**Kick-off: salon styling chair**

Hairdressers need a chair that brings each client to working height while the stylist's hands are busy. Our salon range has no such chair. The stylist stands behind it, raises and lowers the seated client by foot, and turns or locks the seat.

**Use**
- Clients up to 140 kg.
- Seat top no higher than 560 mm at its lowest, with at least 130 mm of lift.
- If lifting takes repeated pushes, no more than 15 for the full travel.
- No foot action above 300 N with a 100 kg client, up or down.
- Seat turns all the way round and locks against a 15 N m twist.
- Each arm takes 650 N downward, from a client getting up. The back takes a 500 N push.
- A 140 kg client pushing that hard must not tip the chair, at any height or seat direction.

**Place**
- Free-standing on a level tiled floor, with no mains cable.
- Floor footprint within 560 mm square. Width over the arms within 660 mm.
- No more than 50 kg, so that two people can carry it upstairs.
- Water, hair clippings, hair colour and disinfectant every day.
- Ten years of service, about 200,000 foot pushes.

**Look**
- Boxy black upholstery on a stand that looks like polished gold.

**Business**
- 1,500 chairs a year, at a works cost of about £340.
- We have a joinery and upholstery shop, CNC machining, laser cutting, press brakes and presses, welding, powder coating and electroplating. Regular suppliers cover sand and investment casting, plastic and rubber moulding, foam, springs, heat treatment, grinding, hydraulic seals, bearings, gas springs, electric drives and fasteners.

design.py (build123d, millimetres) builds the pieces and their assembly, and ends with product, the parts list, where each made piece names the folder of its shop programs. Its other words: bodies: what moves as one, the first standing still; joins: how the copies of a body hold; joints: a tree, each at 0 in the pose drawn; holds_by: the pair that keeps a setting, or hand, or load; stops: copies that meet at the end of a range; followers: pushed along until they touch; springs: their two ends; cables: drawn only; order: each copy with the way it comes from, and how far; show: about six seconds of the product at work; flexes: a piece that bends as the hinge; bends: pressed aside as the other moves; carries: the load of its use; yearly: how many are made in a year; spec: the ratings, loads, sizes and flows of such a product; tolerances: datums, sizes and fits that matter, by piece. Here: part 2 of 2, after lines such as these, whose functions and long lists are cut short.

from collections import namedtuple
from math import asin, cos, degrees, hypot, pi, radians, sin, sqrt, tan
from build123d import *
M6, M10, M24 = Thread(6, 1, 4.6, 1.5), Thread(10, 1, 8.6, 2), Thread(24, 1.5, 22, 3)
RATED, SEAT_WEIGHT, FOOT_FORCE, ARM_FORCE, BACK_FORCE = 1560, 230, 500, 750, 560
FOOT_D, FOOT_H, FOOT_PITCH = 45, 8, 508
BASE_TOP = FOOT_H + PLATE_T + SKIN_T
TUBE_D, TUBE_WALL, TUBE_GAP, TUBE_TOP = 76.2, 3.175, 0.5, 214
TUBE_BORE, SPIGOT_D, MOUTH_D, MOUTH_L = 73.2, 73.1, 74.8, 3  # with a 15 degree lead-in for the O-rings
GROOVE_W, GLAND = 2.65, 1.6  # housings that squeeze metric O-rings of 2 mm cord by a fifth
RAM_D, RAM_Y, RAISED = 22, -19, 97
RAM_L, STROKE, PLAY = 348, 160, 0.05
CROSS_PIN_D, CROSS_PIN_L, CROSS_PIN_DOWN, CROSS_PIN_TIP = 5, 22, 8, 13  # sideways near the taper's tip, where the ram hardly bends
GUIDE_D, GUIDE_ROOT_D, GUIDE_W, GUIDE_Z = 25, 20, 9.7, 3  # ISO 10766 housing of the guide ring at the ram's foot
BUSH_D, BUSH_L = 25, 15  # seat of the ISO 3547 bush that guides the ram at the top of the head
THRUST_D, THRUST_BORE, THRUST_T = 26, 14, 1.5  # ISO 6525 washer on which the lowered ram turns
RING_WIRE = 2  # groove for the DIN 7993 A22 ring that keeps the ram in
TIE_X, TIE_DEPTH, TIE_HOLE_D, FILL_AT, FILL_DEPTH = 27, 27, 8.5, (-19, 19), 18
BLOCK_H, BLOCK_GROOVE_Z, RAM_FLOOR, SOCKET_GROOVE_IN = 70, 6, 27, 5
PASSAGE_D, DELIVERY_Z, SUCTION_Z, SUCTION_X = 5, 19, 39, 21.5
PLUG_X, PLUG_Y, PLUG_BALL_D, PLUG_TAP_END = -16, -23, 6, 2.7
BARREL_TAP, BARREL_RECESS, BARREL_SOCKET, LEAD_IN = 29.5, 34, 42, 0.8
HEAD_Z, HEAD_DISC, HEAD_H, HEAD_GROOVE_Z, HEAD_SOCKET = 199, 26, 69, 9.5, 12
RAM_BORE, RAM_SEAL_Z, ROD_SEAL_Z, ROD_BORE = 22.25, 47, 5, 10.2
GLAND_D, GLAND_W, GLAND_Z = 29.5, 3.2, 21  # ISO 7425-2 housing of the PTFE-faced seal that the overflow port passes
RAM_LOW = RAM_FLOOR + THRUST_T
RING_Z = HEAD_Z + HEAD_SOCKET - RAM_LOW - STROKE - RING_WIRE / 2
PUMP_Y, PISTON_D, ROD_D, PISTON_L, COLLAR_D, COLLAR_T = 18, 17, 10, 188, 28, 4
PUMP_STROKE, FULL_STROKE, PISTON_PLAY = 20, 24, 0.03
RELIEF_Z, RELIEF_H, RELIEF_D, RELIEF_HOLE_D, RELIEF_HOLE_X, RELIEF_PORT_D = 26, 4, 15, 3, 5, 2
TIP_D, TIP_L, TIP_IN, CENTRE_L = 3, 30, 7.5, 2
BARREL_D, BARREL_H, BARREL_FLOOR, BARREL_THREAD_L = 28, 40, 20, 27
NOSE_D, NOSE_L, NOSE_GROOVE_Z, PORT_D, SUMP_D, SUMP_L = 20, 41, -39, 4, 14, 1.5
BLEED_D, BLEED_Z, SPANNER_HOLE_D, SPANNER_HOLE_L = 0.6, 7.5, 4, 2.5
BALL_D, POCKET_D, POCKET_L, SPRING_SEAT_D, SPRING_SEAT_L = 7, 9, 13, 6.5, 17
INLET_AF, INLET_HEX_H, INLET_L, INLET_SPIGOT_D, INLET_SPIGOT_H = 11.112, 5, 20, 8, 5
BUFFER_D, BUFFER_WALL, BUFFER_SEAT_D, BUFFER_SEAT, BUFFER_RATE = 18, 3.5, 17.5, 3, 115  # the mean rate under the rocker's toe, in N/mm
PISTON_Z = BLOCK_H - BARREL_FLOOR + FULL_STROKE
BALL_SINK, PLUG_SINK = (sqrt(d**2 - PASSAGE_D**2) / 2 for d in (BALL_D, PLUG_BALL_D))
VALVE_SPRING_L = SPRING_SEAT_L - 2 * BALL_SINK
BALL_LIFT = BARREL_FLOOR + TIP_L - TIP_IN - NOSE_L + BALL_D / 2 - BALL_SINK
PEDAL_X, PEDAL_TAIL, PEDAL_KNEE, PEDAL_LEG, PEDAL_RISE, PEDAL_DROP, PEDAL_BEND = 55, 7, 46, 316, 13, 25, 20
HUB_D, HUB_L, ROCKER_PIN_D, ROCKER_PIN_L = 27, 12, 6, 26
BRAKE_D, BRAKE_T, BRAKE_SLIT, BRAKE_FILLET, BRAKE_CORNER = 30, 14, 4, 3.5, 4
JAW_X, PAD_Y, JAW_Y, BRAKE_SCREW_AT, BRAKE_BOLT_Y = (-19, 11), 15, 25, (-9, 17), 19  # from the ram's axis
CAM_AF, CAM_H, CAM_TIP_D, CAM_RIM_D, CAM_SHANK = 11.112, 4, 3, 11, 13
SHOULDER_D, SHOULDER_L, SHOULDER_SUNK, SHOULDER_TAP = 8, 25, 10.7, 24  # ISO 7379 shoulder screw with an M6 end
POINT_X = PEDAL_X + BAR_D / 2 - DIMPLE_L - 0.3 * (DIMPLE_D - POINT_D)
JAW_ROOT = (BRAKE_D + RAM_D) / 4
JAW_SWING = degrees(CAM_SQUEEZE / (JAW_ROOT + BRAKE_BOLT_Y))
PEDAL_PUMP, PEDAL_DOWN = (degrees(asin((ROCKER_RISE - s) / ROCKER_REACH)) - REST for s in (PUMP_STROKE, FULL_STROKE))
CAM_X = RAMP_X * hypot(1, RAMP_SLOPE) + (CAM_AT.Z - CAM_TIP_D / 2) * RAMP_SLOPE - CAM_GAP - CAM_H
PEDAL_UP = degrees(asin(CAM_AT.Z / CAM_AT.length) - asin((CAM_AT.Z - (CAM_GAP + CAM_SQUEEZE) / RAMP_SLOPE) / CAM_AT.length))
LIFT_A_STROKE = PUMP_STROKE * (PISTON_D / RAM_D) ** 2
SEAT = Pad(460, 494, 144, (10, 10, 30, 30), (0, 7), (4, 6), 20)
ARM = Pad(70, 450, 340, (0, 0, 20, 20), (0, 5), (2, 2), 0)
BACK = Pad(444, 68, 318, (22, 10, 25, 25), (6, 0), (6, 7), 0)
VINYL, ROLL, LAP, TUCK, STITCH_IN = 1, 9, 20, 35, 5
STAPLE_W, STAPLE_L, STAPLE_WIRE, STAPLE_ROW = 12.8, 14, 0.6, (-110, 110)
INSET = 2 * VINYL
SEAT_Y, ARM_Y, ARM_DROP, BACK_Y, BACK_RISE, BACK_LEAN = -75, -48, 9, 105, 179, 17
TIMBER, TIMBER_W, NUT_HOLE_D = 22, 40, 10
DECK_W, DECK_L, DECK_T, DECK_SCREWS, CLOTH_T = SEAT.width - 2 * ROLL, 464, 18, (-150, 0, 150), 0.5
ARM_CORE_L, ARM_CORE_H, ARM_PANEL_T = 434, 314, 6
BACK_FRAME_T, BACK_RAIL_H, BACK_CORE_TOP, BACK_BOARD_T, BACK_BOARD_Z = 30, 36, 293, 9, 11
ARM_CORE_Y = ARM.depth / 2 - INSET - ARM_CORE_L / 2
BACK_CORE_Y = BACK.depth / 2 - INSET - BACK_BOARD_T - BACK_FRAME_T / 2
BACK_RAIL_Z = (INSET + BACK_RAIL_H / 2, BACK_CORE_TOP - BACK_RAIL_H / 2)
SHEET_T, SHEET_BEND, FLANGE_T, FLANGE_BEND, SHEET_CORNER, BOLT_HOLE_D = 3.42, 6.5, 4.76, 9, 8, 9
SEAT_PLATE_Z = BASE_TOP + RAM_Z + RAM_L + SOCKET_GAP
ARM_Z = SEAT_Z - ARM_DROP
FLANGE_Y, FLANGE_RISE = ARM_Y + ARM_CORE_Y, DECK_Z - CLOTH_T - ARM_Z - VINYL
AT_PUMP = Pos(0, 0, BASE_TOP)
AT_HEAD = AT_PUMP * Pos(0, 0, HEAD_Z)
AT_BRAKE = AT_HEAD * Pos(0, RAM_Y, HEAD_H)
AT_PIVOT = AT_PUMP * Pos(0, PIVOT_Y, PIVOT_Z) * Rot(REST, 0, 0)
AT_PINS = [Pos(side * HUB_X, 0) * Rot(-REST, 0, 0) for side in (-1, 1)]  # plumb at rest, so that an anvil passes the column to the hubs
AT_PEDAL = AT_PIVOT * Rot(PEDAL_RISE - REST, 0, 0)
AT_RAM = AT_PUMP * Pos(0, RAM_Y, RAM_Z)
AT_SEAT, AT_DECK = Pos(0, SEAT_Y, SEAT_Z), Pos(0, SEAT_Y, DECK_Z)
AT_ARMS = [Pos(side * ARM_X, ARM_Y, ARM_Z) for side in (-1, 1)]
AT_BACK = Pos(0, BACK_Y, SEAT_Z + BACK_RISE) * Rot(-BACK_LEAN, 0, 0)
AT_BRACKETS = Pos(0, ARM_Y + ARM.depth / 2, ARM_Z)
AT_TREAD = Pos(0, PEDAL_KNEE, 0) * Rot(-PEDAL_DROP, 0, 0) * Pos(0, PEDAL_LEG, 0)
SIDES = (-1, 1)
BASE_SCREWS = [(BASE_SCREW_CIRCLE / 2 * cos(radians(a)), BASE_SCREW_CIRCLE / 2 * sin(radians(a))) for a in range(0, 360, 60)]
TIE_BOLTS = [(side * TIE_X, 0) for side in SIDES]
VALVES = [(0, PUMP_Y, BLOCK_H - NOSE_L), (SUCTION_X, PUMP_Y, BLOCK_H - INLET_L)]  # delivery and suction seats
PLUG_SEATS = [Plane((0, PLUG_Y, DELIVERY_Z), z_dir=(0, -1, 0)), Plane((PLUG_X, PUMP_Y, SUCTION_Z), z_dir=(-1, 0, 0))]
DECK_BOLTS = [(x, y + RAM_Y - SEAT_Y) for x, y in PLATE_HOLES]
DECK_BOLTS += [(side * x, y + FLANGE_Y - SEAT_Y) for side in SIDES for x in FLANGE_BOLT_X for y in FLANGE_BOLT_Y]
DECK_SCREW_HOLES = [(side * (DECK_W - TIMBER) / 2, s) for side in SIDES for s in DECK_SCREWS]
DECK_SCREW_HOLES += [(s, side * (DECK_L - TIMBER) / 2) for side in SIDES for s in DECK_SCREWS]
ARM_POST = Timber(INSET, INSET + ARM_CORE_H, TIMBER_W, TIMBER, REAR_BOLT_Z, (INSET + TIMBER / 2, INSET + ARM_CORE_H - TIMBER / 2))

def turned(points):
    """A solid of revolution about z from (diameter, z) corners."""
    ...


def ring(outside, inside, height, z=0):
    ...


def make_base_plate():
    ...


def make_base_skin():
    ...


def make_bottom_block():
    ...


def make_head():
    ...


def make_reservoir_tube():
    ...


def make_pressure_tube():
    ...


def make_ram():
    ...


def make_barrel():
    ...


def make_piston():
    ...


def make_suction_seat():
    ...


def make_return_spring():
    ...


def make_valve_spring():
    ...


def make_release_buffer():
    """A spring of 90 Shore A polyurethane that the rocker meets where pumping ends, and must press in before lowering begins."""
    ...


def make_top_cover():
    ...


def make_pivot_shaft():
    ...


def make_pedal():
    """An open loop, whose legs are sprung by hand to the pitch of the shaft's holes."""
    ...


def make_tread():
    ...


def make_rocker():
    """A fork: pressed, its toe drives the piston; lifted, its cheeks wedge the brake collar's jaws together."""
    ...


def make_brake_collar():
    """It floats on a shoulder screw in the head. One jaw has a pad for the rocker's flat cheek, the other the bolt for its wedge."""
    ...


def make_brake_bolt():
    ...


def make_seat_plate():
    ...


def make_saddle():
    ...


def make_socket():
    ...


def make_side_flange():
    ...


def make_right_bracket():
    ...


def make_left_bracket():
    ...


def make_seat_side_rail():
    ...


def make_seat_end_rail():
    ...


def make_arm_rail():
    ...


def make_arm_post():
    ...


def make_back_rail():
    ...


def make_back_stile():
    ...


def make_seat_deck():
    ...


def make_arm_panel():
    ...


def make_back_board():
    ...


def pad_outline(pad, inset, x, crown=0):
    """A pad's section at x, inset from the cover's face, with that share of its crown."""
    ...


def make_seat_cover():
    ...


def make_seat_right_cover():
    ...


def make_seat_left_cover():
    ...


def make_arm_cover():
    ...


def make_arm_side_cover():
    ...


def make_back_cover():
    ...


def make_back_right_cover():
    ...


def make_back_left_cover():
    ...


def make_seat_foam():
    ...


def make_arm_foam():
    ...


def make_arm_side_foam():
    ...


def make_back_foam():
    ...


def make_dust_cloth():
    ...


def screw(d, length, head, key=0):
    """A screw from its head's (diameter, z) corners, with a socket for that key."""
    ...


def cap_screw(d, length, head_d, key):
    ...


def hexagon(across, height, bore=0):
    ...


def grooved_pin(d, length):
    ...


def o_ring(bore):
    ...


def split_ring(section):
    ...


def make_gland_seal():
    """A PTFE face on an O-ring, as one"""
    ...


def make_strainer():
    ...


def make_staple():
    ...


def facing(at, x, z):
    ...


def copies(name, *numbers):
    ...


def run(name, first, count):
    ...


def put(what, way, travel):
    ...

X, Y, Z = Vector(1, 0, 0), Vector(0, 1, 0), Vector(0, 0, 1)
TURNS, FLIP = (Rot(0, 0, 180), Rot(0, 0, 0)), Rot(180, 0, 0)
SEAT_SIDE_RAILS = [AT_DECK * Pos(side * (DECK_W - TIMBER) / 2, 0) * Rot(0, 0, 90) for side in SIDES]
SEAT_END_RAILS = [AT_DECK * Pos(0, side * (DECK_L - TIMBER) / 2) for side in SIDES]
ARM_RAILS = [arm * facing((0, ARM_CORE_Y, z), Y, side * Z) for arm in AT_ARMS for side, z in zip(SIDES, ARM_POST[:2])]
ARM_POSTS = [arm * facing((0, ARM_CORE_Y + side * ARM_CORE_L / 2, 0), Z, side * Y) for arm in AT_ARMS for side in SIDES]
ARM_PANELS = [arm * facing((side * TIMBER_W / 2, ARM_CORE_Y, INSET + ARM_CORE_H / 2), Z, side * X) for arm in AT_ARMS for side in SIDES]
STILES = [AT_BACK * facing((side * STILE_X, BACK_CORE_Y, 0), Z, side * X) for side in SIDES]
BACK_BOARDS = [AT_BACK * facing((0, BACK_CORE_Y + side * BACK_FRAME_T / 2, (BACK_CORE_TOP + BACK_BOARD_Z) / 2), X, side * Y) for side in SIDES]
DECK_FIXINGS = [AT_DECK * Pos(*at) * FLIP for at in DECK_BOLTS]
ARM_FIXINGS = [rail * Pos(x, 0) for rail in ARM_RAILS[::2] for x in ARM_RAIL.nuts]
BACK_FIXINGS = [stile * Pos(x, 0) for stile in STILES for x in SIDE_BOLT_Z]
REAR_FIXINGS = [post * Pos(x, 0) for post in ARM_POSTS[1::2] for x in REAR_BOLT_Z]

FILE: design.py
GRIPS = [CLOTH_T + SHEET_T] * 4 + [CLOTH_T + FLANGE_T] * 8 + [VINYL + FLANGE_T] * 4
WASHERS = [at * Pos(0, 0, grip) for at, grip in zip(DECK_FIXINGS + ARM_FIXINGS, GRIPS)]
T_NUTS = [at * Pos(0, 0, -DECK_T) for at in DECK_FIXINGS] + [at * Pos(0, 0, -TIMBER) for at in ARM_FIXINGS + BACK_FIXINGS + REAR_FIXINGS]

BRACKET_SCREWS = [at * Pos(0, 0, VINYL + SHEET_T) for at in BACK_FIXINGS] + [at * Pos(0, 0, INSET + SHEET_T) for at in REAR_FIXINGS]
WOOD_SCREWS = [AT_DECK * Pos(x, y, DECK_T) for x, y in DECK_SCREW_HOLES]
WOOD_SCREWS += [post * Pos(x, 0) for post in ARM_POSTS for x in ARM_POST.screws] + [stile * Pos(x, 0) for stile in STILES for x in BACK_RAIL_Z]

STAPLES = [rail * Pos(x, -side * 3, -TIMBER_W - VINYL) * FLIP for side, rail in zip(SIDES, SEAT_SIDE_RAILS) for x in STAPLE_ROW]
STAPLES += [rail * Pos(x, 0, -TIMBER_W - INSET) * FLIP for rail in SEAT_END_RAILS for x in STAPLE_ROW]
STAPLES += [rail * Pos(x, -side * TIMBER, -STAPLE_WIRE) * FLIP for side, rail in zip(SIDES, SEAT_END_RAILS) for x in STAPLE_ROW]
for arm in AT_ARMS:
    STAPLES += [arm * facing((side * (ARM.width / 2 - ROLL - LAP + 3), y, VINYL), Y, -Z) for side in SIDES for y in STAPLE_ROW]
    STAPLES += [arm * Pos(0, ARM_CORE_Y + side * (ARM_CORE_L - TIMBER + 10) / 2) * FLIP for side in SIDES]
STAPLES += [AT_BACK * Pos(x, BACK_CORE_Y + side * BACK_FRAME_T / 4) * FLIP for side in SIDES for x in STAPLE_ROW]

if __name__ == "__main__":
    foot = turned([(0, -FOOT_H), (FOOT_D - 0.8 * FOOT_H, -FOOT_H), (FOOT_D, 0), (0, 0)])
    base_screw, plug = screw(6, 20, [(6, -3.72), (13.44, 0)], 4), screw(8, 8, [(8, 0)], 4)
    shoulder_screw = screw(6, 11, [(6, 0), (7.97, 0), (7.97, SHOULDER_L), (13, SHOULDER_L), (13, SHOULDER_L + 5.5)], 4)
    button_screw = screw(8, 25, [(8, 0), (14, 0), (14, 0.7), (12.7, 1.8), (9.6, 3.4), (6, 4.4)], 5)
    tie_bolt, hex_bolt = cap_screw(8, 180, 13, 6), screw(8, 25, [(8, 0)]) + hexagon(13, 5.3)
    wood_screw = turned([(0, -45), (0.3, -45), (3.5, -40.8), (3.5, -1.75), (7, 0), (0, 0)])
    t_nut = turned([(8, -1.5), (22, -1.5), (22, 0), (NUT_HOLE_D, 0), (NUT_HOLE_D, 15), (8, 15)])  # without its prongs
    washer, sealing_washer, ball, staple = ring(16, 8.4, 1.6), ring(14, 8.7, 1), Sphere(BALL_D / 2), make_staple()
    valve_spring, side_flange, back_board, arm_panel = make_valve_spring(), make_side_flange(), make_back_board(), make_arm_panel()
    seat_side_rail, seat_end_rail, arm_rail, arm_post = make_seat_side_rail(), make_seat_end_rail(), make_arm_rail(), make_arm_post()
    back_rail, back_stile, arm_foam, arm_side_foam = make_back_rail(), make_back_stile(), make_arm_foam(), make_arm_side_foam()
    arm_cover, arm_side_cover = make_arm_cover(), make_arm_side_cover()
    guide_section = Rectangle((GUIDE_D - GUIDE_ROOT_D) / 2 - PLAY, GUIDE_W - 0.2, align=Align.MIN)
    reservoir_seal = o_ring(TUBE_BORE - 2 * GLAND)  # stretched by 3 per cent onto its groove
    in_groove = AT_PUMP * Pos(0, 0, GROOVE_W / 2)
    at_jaw = AT_BRAKE * Pos(0, BRAKE_BOLT_Y, BRAKE_T / 2) * Rot(0, 90, 0)
    assembly = Compound(children=[
        Pos(0, 0, FOOT_H) * make_base_plate(),  # Base plate-1
        AT_PUMP * make_base_skin(),  # Base skin-1
        *[Pos(0, 0, FOOT_H) * at * foot for at in GridLocations(FOOT_PITCH, FOOT_PITCH, 2, 2)],  # Foot
        *[Pos(x, y, FOOT_H + 0.03) * FLIP * base_screw for x, y in BASE_SCREWS],  # Base screw
        AT_PUMP * make_bottom_block(),  # Bottom block-1
        *[AT_PUMP * seat.location * Pos(0, 0, PLUG_SINK) * Sphere(PLUG_BALL_D / 2) for seat in PLUG_SEATS],  # Plug ball
        *[AT_PUMP * seat.location * Pos(0, 0, PLUG_SINK + PLUG_BALL_D / 2 + 8) * plug for seat in PLUG_SEATS],  # Plug
        *[AT_PUMP * Pos(x, y, z - SPRING_SEAT_L) * valve_spring for x, y, z in VALVES],  # Valve spring
        *[AT_PUMP * Pos(x, y, z - BALL_SINK) * ball for x, y, z in VALVES],  # Valve ball
        AT_PUMP * Pos(SUCTION_X, PUMP_Y, BLOCK_H) * make_suction_seat(),  # Suction seat-1
        AT_PUMP * Pos(SUCTION_X, PUMP_Y, BLOCK_H + INLET_HEX_H) * make_strainer(),  # Strainer-1
        AT_PUMP * Pos(0, PUMP_Y, BLOCK_H) * make_barrel(),  # Barrel-1
        in_groove * Pos(0, PUMP_Y, BLOCK_H + NOSE_GROOVE_Z) * o_ring(17),  # Barrel seal-1
        AT_PUMP * Pos(0, PUMP_Y, BLOCK_H + BARREL_H) * make_return_spring(),  # Return spring-1
        AT_PUMP * Pos(0, PUMP_Y, PISTON_Z) * make_piston(),  # Piston-1
        AT_PUMP * Pos(0, PUMP_Y, PISTON_Z + TIP_IN - TIP_L) * grooved_pin(TIP_D, TIP_L),  # Piston tip-1

        AT_PUMP * Pos(0, RAM_Y, RAM_FLOOR) * ring(THRUST_D, THRUST_BORE, THRUST_T),  # Thrust washer-1
        AT_PUMP * Pos(0, RAM_Y, RAM_LOW) * make_pressure_tube(),  # Pressure tube-1
        *[in_groove * Pos(0, RAM_Y, z - GROOVE_W) * o_ring(28) for z in (BLOCK_H - SOCKET_GROOVE_IN, HEAD_Z + SOCKET_GROOVE_IN)],  # Tube seal
        AT_PUMP * make_reservoir_tube(),  # Reservoir tube-1
        *[in_groove * Pos(0, 0, z) * reservoir_seal for z in (BLOCK_GROOVE_Z, HEAD_Z + HEAD_GROOVE_Z)],  # Reservoir seal
        AT_HEAD * make_head(),  # Head-1
        AT_HEAD * Pos(0, RAM_Y, GLAND_Z) * make_gland_seal(),  # Gland seal-1
        in_groove * Pos(0, RAM_Y, HEAD_Z + RAM_SEAL_Z) * o_ring(RAM_D),  # Ram seal-1
        AT_HEAD * Pos(0, RAM_Y, HEAD_H - BUSH_L) * ring(BUSH_D + 0.04, RAM_D, BUSH_L),  # Ram bush-1
        in_groove * Pos(0, PUMP_Y, HEAD_Z + ROD_SEAL_Z) * o_ring(ROD_D),  # Rod seal-1
        *[AT_HEAD * Pos(x, y, HEAD_DISC) * sealing_washer for x, y in (*TIE_BOLTS, FILL_AT)],  # Sealing washer
        *[AT_HEAD * Pos(x, y, HEAD_DISC + 1) * tie_bolt for x, y in TIE_BOLTS],  # Tie bolt
        AT_HEAD * Pos(*FILL_AT, HEAD_DISC + 1) * cap_screw(8, 16, 13, 6),  # Fill screw-1
        AT_HEAD * Pos(0, PUMP_Y, HEAD_DISC - BUFFER_SEAT) * make_release_buffer(),  # Release buffer-1
        AT_BRAKE * make_brake_collar(),  # Brake collar-1
        AT_BRAKE * Pos(*BRAKE_SCREW_AT, -SHOULDER_SUNK) * shoulder_screw,  # Collar screw-1
        at_jaw * Pos(0, 0, CAM_X) * make_brake_bolt(),  # Brake bolt-1
        at_jaw * Pos(0, 0, JAW_X[1]) * hexagon(10, 3, 6),  # Lock nut-1
        AT_PIVOT * make_pivot_shaft(),  # Pivot shaft-1
        AT_PIVOT * make_rocker(),  # Rocker-1
        *[AT_PIVOT * at * Pos(0, 0, -ROCKER_PIN_L / 2) * grooved_pin(ROCKER_PIN_D, ROCKER_PIN_L) for at in AT_PINS],  # Rocker pin
        AT_PEDAL * make_pedal(),  # Pedal-1
        AT_PEDAL * AT_TREAD * make_tread(),  # Tread-1
        *[AT_PIVOT * facing((side * (POINT_X + 8), 0, 0), Y, side * X) * screw(6, 8, [(6, 0)], 3) for side in SIDES],  # Pedal screw
        AT_PUMP * Pos(0, 0, TUBE_TOP) * make_top_cover(),  # Top cover-1
        AT_RAM * make_ram(),  # Ram-1
        AT_RAM * split_ring(Pos(GUIDE_ROOT_D / 2, GUIDE_Z + 0.1) * guide_section),  # Guide ring-1
        AT_RAM * split_ring(Pos(RAM_D / 2, RING_Z) * Circle(RING_WIRE / 2)),  # Stop ring-1
        AT_RAM * facing((CROSS_PIN_TIP, 0, RAM_L - CROSS_PIN_DOWN), Y, -X) * grooved_pin(CROSS_PIN_D, CROSS_PIN_L),  # Cross pin-1
        Pos(0, RAM_Y, SEAT_PLATE_Z) * make_seat_plate(),  # Seat plate-1
        Pos(0, RAM_Y, SEAT_PLATE_Z) * make_socket(),  # Socket-1
        Pos(0, RAM_Y, SEAT_PLATE_Z) * make_saddle(),  # Saddle-1
        AT_DECK * make_seat_deck(),  # Seat deck-1
        *[at * seat_side_rail for at in SEAT_SIDE_RAILS],  # Seat side rail
        *[at * seat_end_rail for at in SEAT_END_RAILS],  # Seat end rail
        AT_SEAT * make_seat_foam(),  # Seat foam-1
        AT_SEAT * make_seat_cover(),  # Seat cover-1
        AT_SEAT * make_seat_left_cover(),  # Seat left cover-1
        AT_SEAT * make_seat_right_cover(),  # Seat right cover-1
        AT_DECK * Pos(0, 0, -CLOTH_T) * make_dust_cloth(),  # Dust cloth-1
        *[Pos(0, FLANGE_Y, ARM_Z + VINYL) * turn * side_flange for turn in TURNS],  # Side flange
        *[at * arm_rail for at in ARM_RAILS],  # Arm rail
        *[at * arm_post for at in ARM_POSTS],  # Arm post
        *[at * arm_panel for at in ARM_PANELS],  # Arm panel
        *[at * arm_foam for at in AT_ARMS],  # Arm foam
        *[at * turn * arm_side_foam for at in AT_ARMS for turn in TURNS],  # Arm side foam
        *[at * arm_cover for at in AT_ARMS],  # Arm cover
        *[at * turn * arm_side_cover for at in AT_ARMS for turn in TURNS],  # Arm side cover
        *[at * back_stile for at in STILES],  # Back stile
        *[AT_BACK * Pos(0, BACK_CORE_Y, z + BACK_RAIL_H / 2) * back_rail for z in BACK_RAIL_Z],  # Back rail
        *[at * back_board for at in BACK_BOARDS],  # Back board
        AT_BACK * make_back_foam(),  # Back foam-1
        AT_BACK * make_back_cover(),  # Back cover-1
        AT_BACK * make_back_left_cover(),  # Back left cover-1
        AT_BACK * make_back_right_cover(),  # Back right cover-1
        AT_BRACKETS * make_left_bracket(),  # Left bracket-1
        AT_BRACKETS * make_right_bracket(),  # Right bracket-1
        *[at * t_nut for at in T_NUTS],  # Tee nut
        *[at * washer for at in WASHERS],  # Washer
        *[at * Pos(0, 0, 1.6) * hex_bolt for at in WASHERS],  # Bolt
        *[at * button_screw for at in BRACKET_SCREWS],  # Bracket screw
        *[at * wood_screw for at in WOOD_SCREWS],  # Wood screw
        *[at * staple for at in STAPLES],  # Staple
    ])


# ---------------------------------------------------------------- product

def thread(male, d, pitch, start, end):
    return {"male": male, "d": d, "pitch": pitch, "from": start, "to": end}


def oil(start, end, joint, opened, bore):
    way = {key: [x, y, BASE_TOP + z] for key, (x, y, z) in (("in", start), ("out", end))}
    return {"of": "oil", "bar": round(10 * PRESSURE), **way, "open": {joint: opened}, "shut": {joint: 0}, "bore": bore}


def topstitch(pad, place, side):
    """The thread that runs beside a seam, up the front, over the top and down the rear."""
    seam = pad.width / 2 - ROLL
    outline = pad_outline(pad, 0, side * (seam - STITCH_IN), 1 - (1 - STITCH_IN / seam) ** 2)
    path = place * Wire(outline.edges().sort_by(Axis.Z)[1:])
    edges = path.order_edges()
    spots = [(edge, t) for edge in edges for t in (0, 0.5)] + [(edges[-1], 1)]
    return {"d": 0.8, "finish": "#5a5f68 fabric", "through": [["chair", list(edge @ t), list(edge % t)] for edge, t in spots]}


def arm_steps(n):
    pair = (2 * n - 1, 2 * n)
    rails, posts = copies("Arm rail", *pair), copies("Arm post", *pair)
    steps = [{"put": [posts[1]]}, put(run("Tee nut", 19 + 2 * n, 2), -Y, 30), put(rails, -Y, 30), put(run("Tee nut", 11 + 2 * n, 2), Z, 30),
             put(posts[0], -Y, 30), put(run("Wood screw", 9 + 4 * n, 2), -Y, 50), put(run("Wood screw", 11 + 4 * n, 2), Y, 50)]
    steps += [put(f"{name}-{k}", side * X, 30) for name in ("Arm panel", "Arm side foam") for side, k in zip(SIDES, pair)]
    steps += [put(f"Arm foam-{n}", Z, 360), *cover_steps(f"Arm cover-{n}", copies("Arm side cover", *pair), Z), put(run("Staple", 7 + 6 * n, 6), -Z, 20)]
    return {"group": f"arm {n}", "steps": steps}


def cover_steps(band, sides, way):
    sewn = [{"put": [band]}, *[put(name, side * X, 30) for side, name in zip(SIDES, sides)]]
    return [{"group": f"sewn {band}", "steps": sewn}, put(f"@sewn {band}", way, 380)]


BACK_UP, BACK_REAR = (way.rotate(Axis.X, -BACK_LEAN) for way in (Z, Y))
MADE = [
    ("structural steel S355", "black paint", ["Base plate", "Seat plate", "Socket", "Saddle", "Side flange", "Left bracket", "Right bracket"]),
    ("stainless steel 304", "gold", ["Base skin"]),
    ("mild steel S235", "gold", ["Reservoir tube"]),
    ("mild steel S235", "steel", ["Pressure tube"]),
    ("cast iron", "cast iron", ["Bottom block", "Head"]),
    ("free-cutting steel 11SMnPb30", "steel", ["Barrel", "Suction seat"]),
    ("case-hardening steel 16MnCr5", "steel", ["Brake bolt"]),
    ("steel C45", "steel", ["Piston"]),
    ("alloy steel 42CrMo4", "steel", ["Brake collar"]),
    ("alloy steel 42CrMo4", "chrome", ["Ram"]),
    ("alloy steel 42CrMo4", "gold", ["Pivot shaft", "Pedal"]),
    ("alloy steel 42CrMo4", "blackened steel", ["Rocker"]),
    ("spring steel", "steel", ["Return spring", "Valve spring"]),
    ("ABS", "gold", ["Top cover"]),
    ("rubber NBR", "black rubber", ["Tread"]),
    ("TPU", "black rubber", ["Release buffer"]),
    ("plywood", "plywood", ["Seat deck", "Arm panel", "Back board"]),
    ("pine", "pine", ["Seat side rail", "Seat end rail", "Arm post", "Back rail", "Back stile"]),
    ("beech", "beech", ["Arm rail"]),
    ("foam", "#e8dfb8 foam", ["Seat foam", "Arm foam", "Arm side foam", "Back foam"]),
    ("fabric", "#23272e leather", ["Seat cover", "Seat left cover", "Seat right cover", "Arm cover", "Arm side cover",
                                   "Back cover", "Back left cover", "Back right cover"]),
    ("fabric", "black fabric", ["Dust cloth"]),
]
BOUGHT = {
    "Foot": f"FOOT {FOOT_D}x{FOOT_H}", "Base screw": "ISO10642 M6x20", "Plug": "ISO4026 M8x8", "Valve ball": f"BALL {BALL_D}",
    "Plug ball": f"BALL {PLUG_BALL_D}", "Barrel seal": "ORING 17x2", "Tube seal": "ORING 28x2", "Reservoir seal": "ORING 68x2",
    "Ram seal": "ORING 22x2", "Rod seal": "ORING 10x2", "Tie bolt": "ISO4762 M8x180", "Fill screw": "ISO4762 M8x16",
    "Lock nut": "ISO4035 M6", "Pedal screw": "ISO4026 M6x8", "Washer": "ISO7089 M8", "Bolt": "ISO4017 M8x25",
    "Bracket screw": "ISO7380 M8x25", "Wood screw": "WOOD 3.5x45",
}
PIECES = {name: {"folder": name.lower().replace(" ", "_"), "material": material, "finish": finish} for material, finish, names in MADE for name in names}
PIECES |= {name: {"bought": size} for name, size in BOUGHT.items()}
PIECES |= {name: {"bought": size, "material": "steel", "finish": "steel", "grams": grams} for name, size, grams in (
    ("Piston tip", "grooved pin ISO 8740 3 x 30", 2), ("Rocker pin", "grooved pin ISO 8740 6 x 26", 6), ("Cross pin", "grooved pin ISO 8740 5 x 22", 3),
    ("Ram bush", "PTFE-lined wrapped bush ISO 3547 22 x 25 x 15", 12), ("Thrust washer", "PTFE-faced thrust washer ISO 6525 14 x 26 x 1.5", 4),
    ("Sealing washer", "bonded seal M8, steel with NBR lip, 8.7 x 14 x 1", 1))}
PIECES |= {
    "Collar screw": {"bought": "socket shoulder screw ISO 7379 8 x 25", "material": "steel", "finish": "blackened steel", "grams": 18,
                     "threads": [thread(True, *M6[:2], [0, 0, 0], [0, 0, -11])]},
    "Stop ring": {"bought": "round-wire snap ring DIN 7993 A22", "material": "spring steel", "finish": "steel", "grams": 2},
    "Strainer": {"bought": "wire-mesh thimble strainer 10 x 20", "material": "brass", "finish": "brass", "grams": 2},
    "Guide ring": {"bought": "split guide ring with PTFE filler ISO 10766 25 x 20 x 9.7", "material": "phenolic laminate", "finish": "dark grey plastic", "grams": 2},
    "Gland seal": {"bought": "PTFE-faced rod seal ISO 7425-2 22 x 29.5 x 3.2", "material": "rubber NBR", "finish": "black rubber", "grams": 2},
    "Staple": {"bought": "upholstery staple 80/14", "material": "steel", "finish": "zinc steel", "grams": 0.1},
    "Tee nut": {"bought": "four-prong T-nut M8 x 15", "material": "steel", "finish": "zinc steel", "grams": 7,
                "threads": [thread(False, 8, 1.25, [0, 0, -1.5], [0, 0, 15])]},
}
PIECES["Bottom block"]["threads"] = [thread(False, *M24[:2], [0, PUMP_Y, BLOCK_H], [0, PUMP_Y, BLOCK_H - BARREL_TAP]),
                                     thread(False, *M10[:2], [SUCTION_X, PUMP_Y, BLOCK_H], [SUCTION_X, PUMP_Y, BLOCK_H - INLET_L - 2])]
PIECES["Bottom block"]["threads"] += [thread(False, 8, 1.25, *[list(seat.origin + seat.z_dir * z) for z in (PLUG_TAP_END, 13)]) for seat in PLUG_SEATS]
PIECES["Pedal screw"]["finish"] = "zinc steel"
for name, size, length in (("Barrel", M24, BARREL_THREAD_L), ("Suction seat", M10, INLET_L), ("Brake bolt", M6, CAM_SHANK)):
    PIECES[name]["threads"] = [thread(True, size.d, size.pitch, [0, 0, -size.relief_w], [0, 0, -length])]
PIECES["Brake collar"]["threads"] = [thread(False, *M6[:2], [JAW_X[1], BRAKE_BOLT_Y, BRAKE_T / 2], [BRAKE_SLIT / 2, BRAKE_BOLT_Y, BRAKE_T / 2])]
NUT_WOOD = ["Seat deck-1"] * len(DECK_BOLTS) + copies("Arm rail", 1, 1, 3, 3) + copies("Back stile", 1, 1, 2, 2) + copies("Arm post", 2, 2, 4, 4)
BALLS = [[x, y, BASE_TOP + z - BALL_SINK] for x, y, z in VALVES]
PRESSURE = (RATED + SEAT_WEIGHT) / (pi * RAM_D**2 / 4)
INLET, IN_BARREL = (SUCTION_X, PUMP_Y, BLOCK_H), (RELIEF_HOLE_X, PUMP_Y, BLOCK_H - BARREL_FLOOR / 2)
UNDER_RAM, ORIFICE = (0, RAM_Y, RAM_LOW + 10), (0, PUMP_Y + BARREL_D / 2 - 1, BLOCK_H + BLEED_Z)

CHAIR = {"Ram": 1, "Guide ring": 1, "Stop ring": 1, "Cross pin": 1, "Seat plate": 1, "Socket": 1, "Saddle": 1, "Seat deck": 1, "Seat side rail": 2,
         "Seat end rail": 2, "Seat foam": 1, "Seat cover": 1, "Seat left cover": 1, "Seat right cover": 1,
         "Dust cloth": 1, "Side flange": 2, "Arm rail": 4,
         "Arm post": 4, "Arm panel": 4, "Arm foam": 2, "Arm side foam": 4, "Arm cover": 2, "Arm side cover": 4, "Back stile": 2,
         "Back rail": 2, "Back board": 2, "Back foam": 1, "Back cover": 1, "Back left cover": 1, "Back right cover": 1,
         "Left bracket": 1, "Right bracket": 1, "Tee nut": len(T_NUTS), "Washer": len(WASHERS), "Bolt": len(WASHERS),
         "Bracket screw": len(BRACKET_SCREWS), "Wood screw": len(WOOD_SCREWS), "Staple": len(STAPLES)}

product = {
    "name": "Salon styling chair",
    "yearly": 1500,
    "pieces": PIECES,
    "bodies": {
        "base": ["Base plate-1"],
        "chair": [copy for name, count in CHAIR.items() for copy in run(name, 1, count)],
        "pedal": ["Pivot shaft-1", "Rocker-1", "Pedal-1", "Tread-1", *run("Rocker pin", 1, 2), *run("Pedal screw", 1, 2)],
        "piston": ["Piston-1", "Piston tip-1"],
        "brake jaw": ["Brake bolt-1", "Lock nut-1"],
        "delivery ball": ["Valve ball-1"],
        "suction ball": ["Valve ball-2"],
    },
    "joins": [
        *[[name, "Base plate-1", "glue"] for name in ("Base skin-1", *run("Foot", 1, 4))],
        ["Strainer-1", "Suction seat-1", "press"], ["Piston tip-1", "Piston-1", "press"], ["Ram bush-1", "Head-1", "press"],
        *[[pin, name, "press"] for pin in run("Rocker pin", 1, 2) for name in ("Pivot shaft-1", "Rocker-1")],
        ["Tread-1", "Pedal-1", "snap"], ["Release buffer-1", "Head-1", "press"], ["Top cover-1", "Reservoir tube-1", "rests"],
        ["Guide ring-1", "Ram-1", "snap"], ["Stop ring-1", "Ram-1", "snap"], ["Cross pin-1", "Ram-1", "press"],
        ["Socket-1", "Ram-1", "press"],  # a self-holding taper that the load wedges and a mallet frees
        # Anaerobic compound seals and locks these threads, and a spanner still undoes them
        *[[name, "Bottom block-1", "glue"] for name in ("Barrel-1", "Suction seat-1", *run("Plug", 1, 2), *run("Base screw", 1, 6), *run("Tie bolt", 1, 2))],
        *[[name, "Pivot shaft-1", "glue"] for name in run("Pedal screw", 1, 2)], ["Collar screw-1", "Head-1", "glue"],
        *[[name, f"Tee nut-{n}", "glue"] for n, name in enumerate(run("Bolt", 1, len(WASHERS)) + run("Bracket screw", 1, 8), 1)],
        ["Socket-1", "Seat plate-1", "weld"], ["Saddle-1", "Seat plate-1", "weld"], ["Saddle-1", "Socket-1", "weld"],  # MIG fillets; the taper is finished after them
        *[[f"Tee nut-{n}", wood, "press"] for n, wood in enumerate(NUT_WOOD, 1)],  # held by their prongs
        *[[f"Arm panel-{n}", f"Arm {part}-{k}", "glue"] for pair in ((1, 2), (3, 4)) for n in pair for k in pair for part in ("rail", "post")],
        *[[f"Back board-{n}", f"Back {part}-{k}", "glue"] for n in (1, 2) for k in (1, 2) for part in ("rail", "stile")],
        ["Seat foam-1", "Seat deck-1", "glue"], ["Back foam-1", "Back board-1", "glue"],
        *[[f"Arm foam-{n}", f"Arm rail-{2 * n}", "glue"] for n in (1, 2)],
        *[[f"Arm side foam-{n}", f"Arm panel-{n}", "glue"] for n in (1, 2, 3, 4)],
        *[[f"Arm side cover-{n}", f"Arm cover-{(n + 1) // 2}", "sew"] for n in (1, 2, 3, 4)],
        *[[f"{pad} {hand} cover-1", f"{pad} cover-1", "sew"] for pad in ("Seat", "Back") for hand in ("left", "right")],
    ],
    "joints": [
        # Oil that the delivery ball shuts in carries the ram. It lifts 153 before it spills; the ring stops a seat that is pulled up
        {"name": "ram", "type": "turn-slide", "on": "base", "moves": "chair", "at": [0, RAM_Y, BASE_TOP + HEAD_Z + HEAD_H / 2], "axis": [0, 0, 1],
         "range": [-RAISED, STROKE - RAISED], "holds_by": "load"},
        {"name": "pedal", "type": "hinge", "on": "base", "moves": "pedal", "at": list(AT_PIVOT.position), "axis": [1, 0, 0],
         "range": [PEDAL_DOWN, PEDAL_UP], "holds_by": ["Brake bolt-1", "Rocker-1"]},
        {"name": "brake", "type": "hinge", "on": "base", "moves": "brake jaw", "axis": [0, 0, 1], "range": [0, JAW_SWING],
         "at": list((AT_BRAKE * Pos(0, -JAW_ROOT, BRAKE_T / 2)).position), "flexes": "Brake collar-1"},
        {"name": "piston", "type": "slide", "on": "base", "moves": "piston", "at": [0, PUMP_Y, BASE_TOP + PISTON_Z], "axis": [0, 0, 1], "range": [-FULL_STROKE, 0]},
        {"name": "delivery", "type": "slide", "on": "base", "moves": "delivery ball", "at": BALLS[0], "axis": [0, 0, 1], "range": [-BALL_LIFT, 0], "holds_by": "load"},
        # The suction ball has no stop: it lifts until its spring balances the flow
        {"name": "suction", "type": "slide", "on": "base", "moves": "suction ball", "at": BALLS[1], "axis": [0, 0, 1], "range": [-BALL_LIFT, 0], "holds_by": "load"},
    ],
    "followers": [
        {"joint": "piston", "between": ["Piston-1", "Rocker-1"], "toward": 1},
        {"joint": "delivery", "between": ["Valve ball-1", "Piston tip-1"], "toward": 1},
        {"joint": "brake", "between": ["Brake bolt-1", "Rocker-1"], "toward": -1},
    ],
    "stops": [
        {"joint": "ram.slide", "at": -RAISED, "between": ["Ram-1", "Thrust washer-1"]},
        {"joint": "ram.slide", "at": STROKE - RAISED, "between": ["Stop ring-1", "Head-1"]},
        {"joint": "pedal", "at": PEDAL_UP, "between": ["Rocker-1", "Brake bolt-1"]},  # the wedge jams; as it wears it has room for 4 degrees more
        {"joint": "piston", "at": 0, "between": ["Piston-1", "Head-1"]},
        {"joint": "piston", "at": -FULL_STROKE, "between": ["Piston-1", "Barrel-1"]},
    ],
    "bends": [["Release buffer-1", "Rocker-1"]],
    "springs": [
        {"copy": "Return spring-1", "from": ["base", [0, PUMP_Y, BASE_TOP + BLOCK_H + BARREL_H]], "to": ["piston", [0, PUMP_Y, BASE_TOP + HEAD_Z - COLLAR_T]]},
        *[{"copy": f"Valve spring-{n}", "from": ["base", [x, y, z - BALL_SINK - VALVE_SPRING_L]], "to": [body, [x, y, z - BALL_SINK]]}
          for n, body, (x, y, z) in zip((1, 2), ("delivery ball", "suction ball"), BALLS)],
    ],
    # Each row of stitches is one thread that lies on the cover
    "cables": [topstitch(pad, place, side) for pad, place in zip((SEAT, BACK, ARM, ARM), (AT_SEAT, AT_BACK, *AT_ARMS)) for side in SIDES],
    "order": [
        {"put": ["Bottom block-1"]}, *[put(f"{name}-{n}", way, 25) for n, way in ((1, -Y), (2, -X)) for name in ("Plug ball", "Plug")],
        put("Reservoir seal-1", -Z, 15), put("Tube seal-1", Z, 15),
        put(run("Valve spring", 1, 2), Z, 65), put(run("Valve ball", 1, 2), Z, 55), put("Suction seat-1", Z, 25),
        {"group": "barrel", "steps": [{"put": ["Barrel-1"]}, put("Barrel seal-1", -Z, 10)]}, put("@barrel", Z, 50),
        put("Strainer-1", Z, 45), put("Return spring-1", Z, 20),
        {"group": "piston", "steps": [{"put": ["Piston-1"]}, put("Piston tip-1", -Z, 15)]}, put("@piston", Z, 160),
        put("Thrust washer-1", Z, 50), put("Pressure tube-1", Z, 240),
        {"group": "ram", "steps": [{"put": ["Ram-1"]}, put("Stop ring-1", -Z, 30), put("Guide ring-1", -Z, 20)]}, put("@ram", Z, 150), put("Reservoir tube-1", Z, 490),
        {"group": "head", "steps": [{"put": ["Head-1"]}, put("Ram seal-1", Z, 30), put("Ram bush-1", Z, 20), put("Gland seal-1", -Z, 30),
                                    put(["Tube seal-2", "Rod seal-1", "Reservoir seal-2"], -Z, 20)]}, put("@head", Z, 290),
        put(run("Sealing washer", 1, 3), Z, 50), put(run("Tie bolt", 1, 2), Z, 230),  # tightened to 18 N m
        put("Fill screw-1", Z, 60), put("Release buffer-1", Z, 50),  # the pump is filled and bled first
        put("Rocker-1", Y, 100), put("Pivot shaft-1", X, 110), put(run("Rocker pin", 1, 2), Z, 30),
        {"group": "brake", "steps": [{"put": ["Brake bolt-1"]}, put("Lock nut-1", -X, 15), put("Brake collar-1", -X, 20)]},
        put("@brake", Z, 220), put("Collar screw-1", Z, 45),
        put("Top cover-1", Z, 280), put("Cross pin-1", X, 30),  # the brake bolt is set and locked, and the rocker greased first
        {"group": "plate", "steps": [{"put": ["Base plate-1"]}, put("Base skin-1", Z, 15), put(run("Foot", 1, 4), -Z, 10)]},
        put("@plate", -Z, 20), put(run("Base screw", 1, 6), -Z, 30),
        {"group": "pedal", "steps": [{"put": ["Pedal-1"]}, put("Tread-1", Z.rotate(Axis.X, PEDAL_RISE - PEDAL_DROP), 20)]},
        put("@pedal", Y.rotate(Axis.X, PEDAL_RISE), 25), put("Pedal screw-1", -X, 15), put("Pedal screw-2", X, 15),
        {"group": "chair", "steps": [
            {"put": ["Seat deck-1"]}, put(run("Tee nut", 1, 12), Z, 20), put(run("Seat side rail", 1, 2), -Z, 20),
            put(run("Seat end rail", 1, 2), -Z, 50), put(run("Wood screw", 1, 12), Z, 50), put("Seat foam-1", Z, 80),
            *cover_steps("Seat cover-1", ["Seat left cover-1", "Seat right cover-1"], Z),
            put("Dust cloth-1", -Z, 50), put(run("Staple", 1, 12), -Z, 60),
            {"group": "mount", "steps": [{"put": ["Seat plate-1"]}, put("Socket-1", -Z, 30), put("Saddle-1", -Z, 60)]}, put("@mount", -Z, 60),
            put(run("Side flange", 1, 2), -Z, 60), put(run("Washer", 1, 12), -Z, 60), put(run("Bolt", 1, 12), -Z, 80),
            arm_steps(1), put("@arm 1", -X, 60), arm_steps(2), put("@arm 2", X, 60), put(run("Washer", 13, 4), -Z, 10), put(run("Bolt", 13, 4), -Z, 30),
            {"group": "back", "steps": [
                {"put": ["Back stile-1"]}, put(run("Back rail", 1, 2), X, 20), put("Back stile-2", X, 20),
                put(run("Tee nut", 17, 2), X, 20), put(run("Tee nut", 19, 2), -X, 20),
                put(run("Wood screw", 21, 2), -X, 50), put(run("Wood screw", 23, 2), X, 50),
                put("Back board-1", -BACK_REAR, 20), put("Back board-2", BACK_REAR, 20), put("Back foam-1", -BACK_REAR, 70),
                *cover_steps("Back cover-1", ["Back left cover-1", "Back right cover-1"], BACK_UP), put(run("Staple", 25, 4), -BACK_UP, 20),
                put("Left bracket-1", -X, 20), put("Right bracket-1", X, 20),
                put(run("Bracket screw", 1, 2), -X, 30), put(run("Bracket screw", 3, 2), X, 30)]},
            put("@back", Y, 130), put(run("Bracket screw", 5, 4), Y, 30)]},
        put("@chair", Z, 60),
    ],
    "show": [
        *[step for n in (1, 2, 3) for step in ({"move": {"pedal": PEDAL_PUMP, "suction": 0, "ram.slide": n * LIFT_A_STROKE}, "seconds": 0.4},
                                               {"move": {"pedal": 0, "suction": -BALL_LIFT}, "seconds": 0.3})],
        {"move": {"suction": 0, "ram.turn": 360}, "seconds": 1.8},
        {"move": {"pedal": PEDAL_UP}, "seconds": 0.4},
        {"move": {"pedal": PEDAL_DOWN}, "seconds": 0.6},
        {"move": {"ram.slide": -RAISED}, "seconds": 1.5},
        {"move": {"pedal": 0}, "seconds": 0.3},
    ],
    # The pin holes are reamed through the rocker's hubs and the shaft at once, and the two stay a matched pair
    "tolerances": {"together": [["Rocker", "Pivot shaft"]]},
    "carries": [{"on": ["Seat cover-1"], "newtons": RATED}],
    "spec": {
        "size": [600, 641, 950],
        "loads": [{"joint": "pedal", "newtons": FOOT_FORCE}, {"on": "Arm rail-4", "newtons": ARM_FORCE, "way": [0, 0, -1]},
                  {"on": "Back board-1", "newtons": BACK_FORCE, "way": list(BACK_REAR)},
                  *[{"in": name, "bar": round(10 * PRESSURE)} for name in ("Pressure tube-1", "Barrel-1")]],
        "work": [{"drive": "pedal", "by": "foot", "out": "piston", "travel": FULL_STROKE,
                  "newtons": round(PRESSURE * pi * PISTON_D**2 / 4 + BUFFER_RATE * (FULL_STROKE - PUMP_STROKE))}],
        # Lowering runs back through the oil way and the delivery valve that the pump raises the ram by
        "flows": [oil(UNDER_RAM, ORIFICE, "pedal", PEDAL_DOWN, BLEED_D), oil(INLET, IN_BARREL, "suction", -BALL_LIFT, 2)],
    },
}
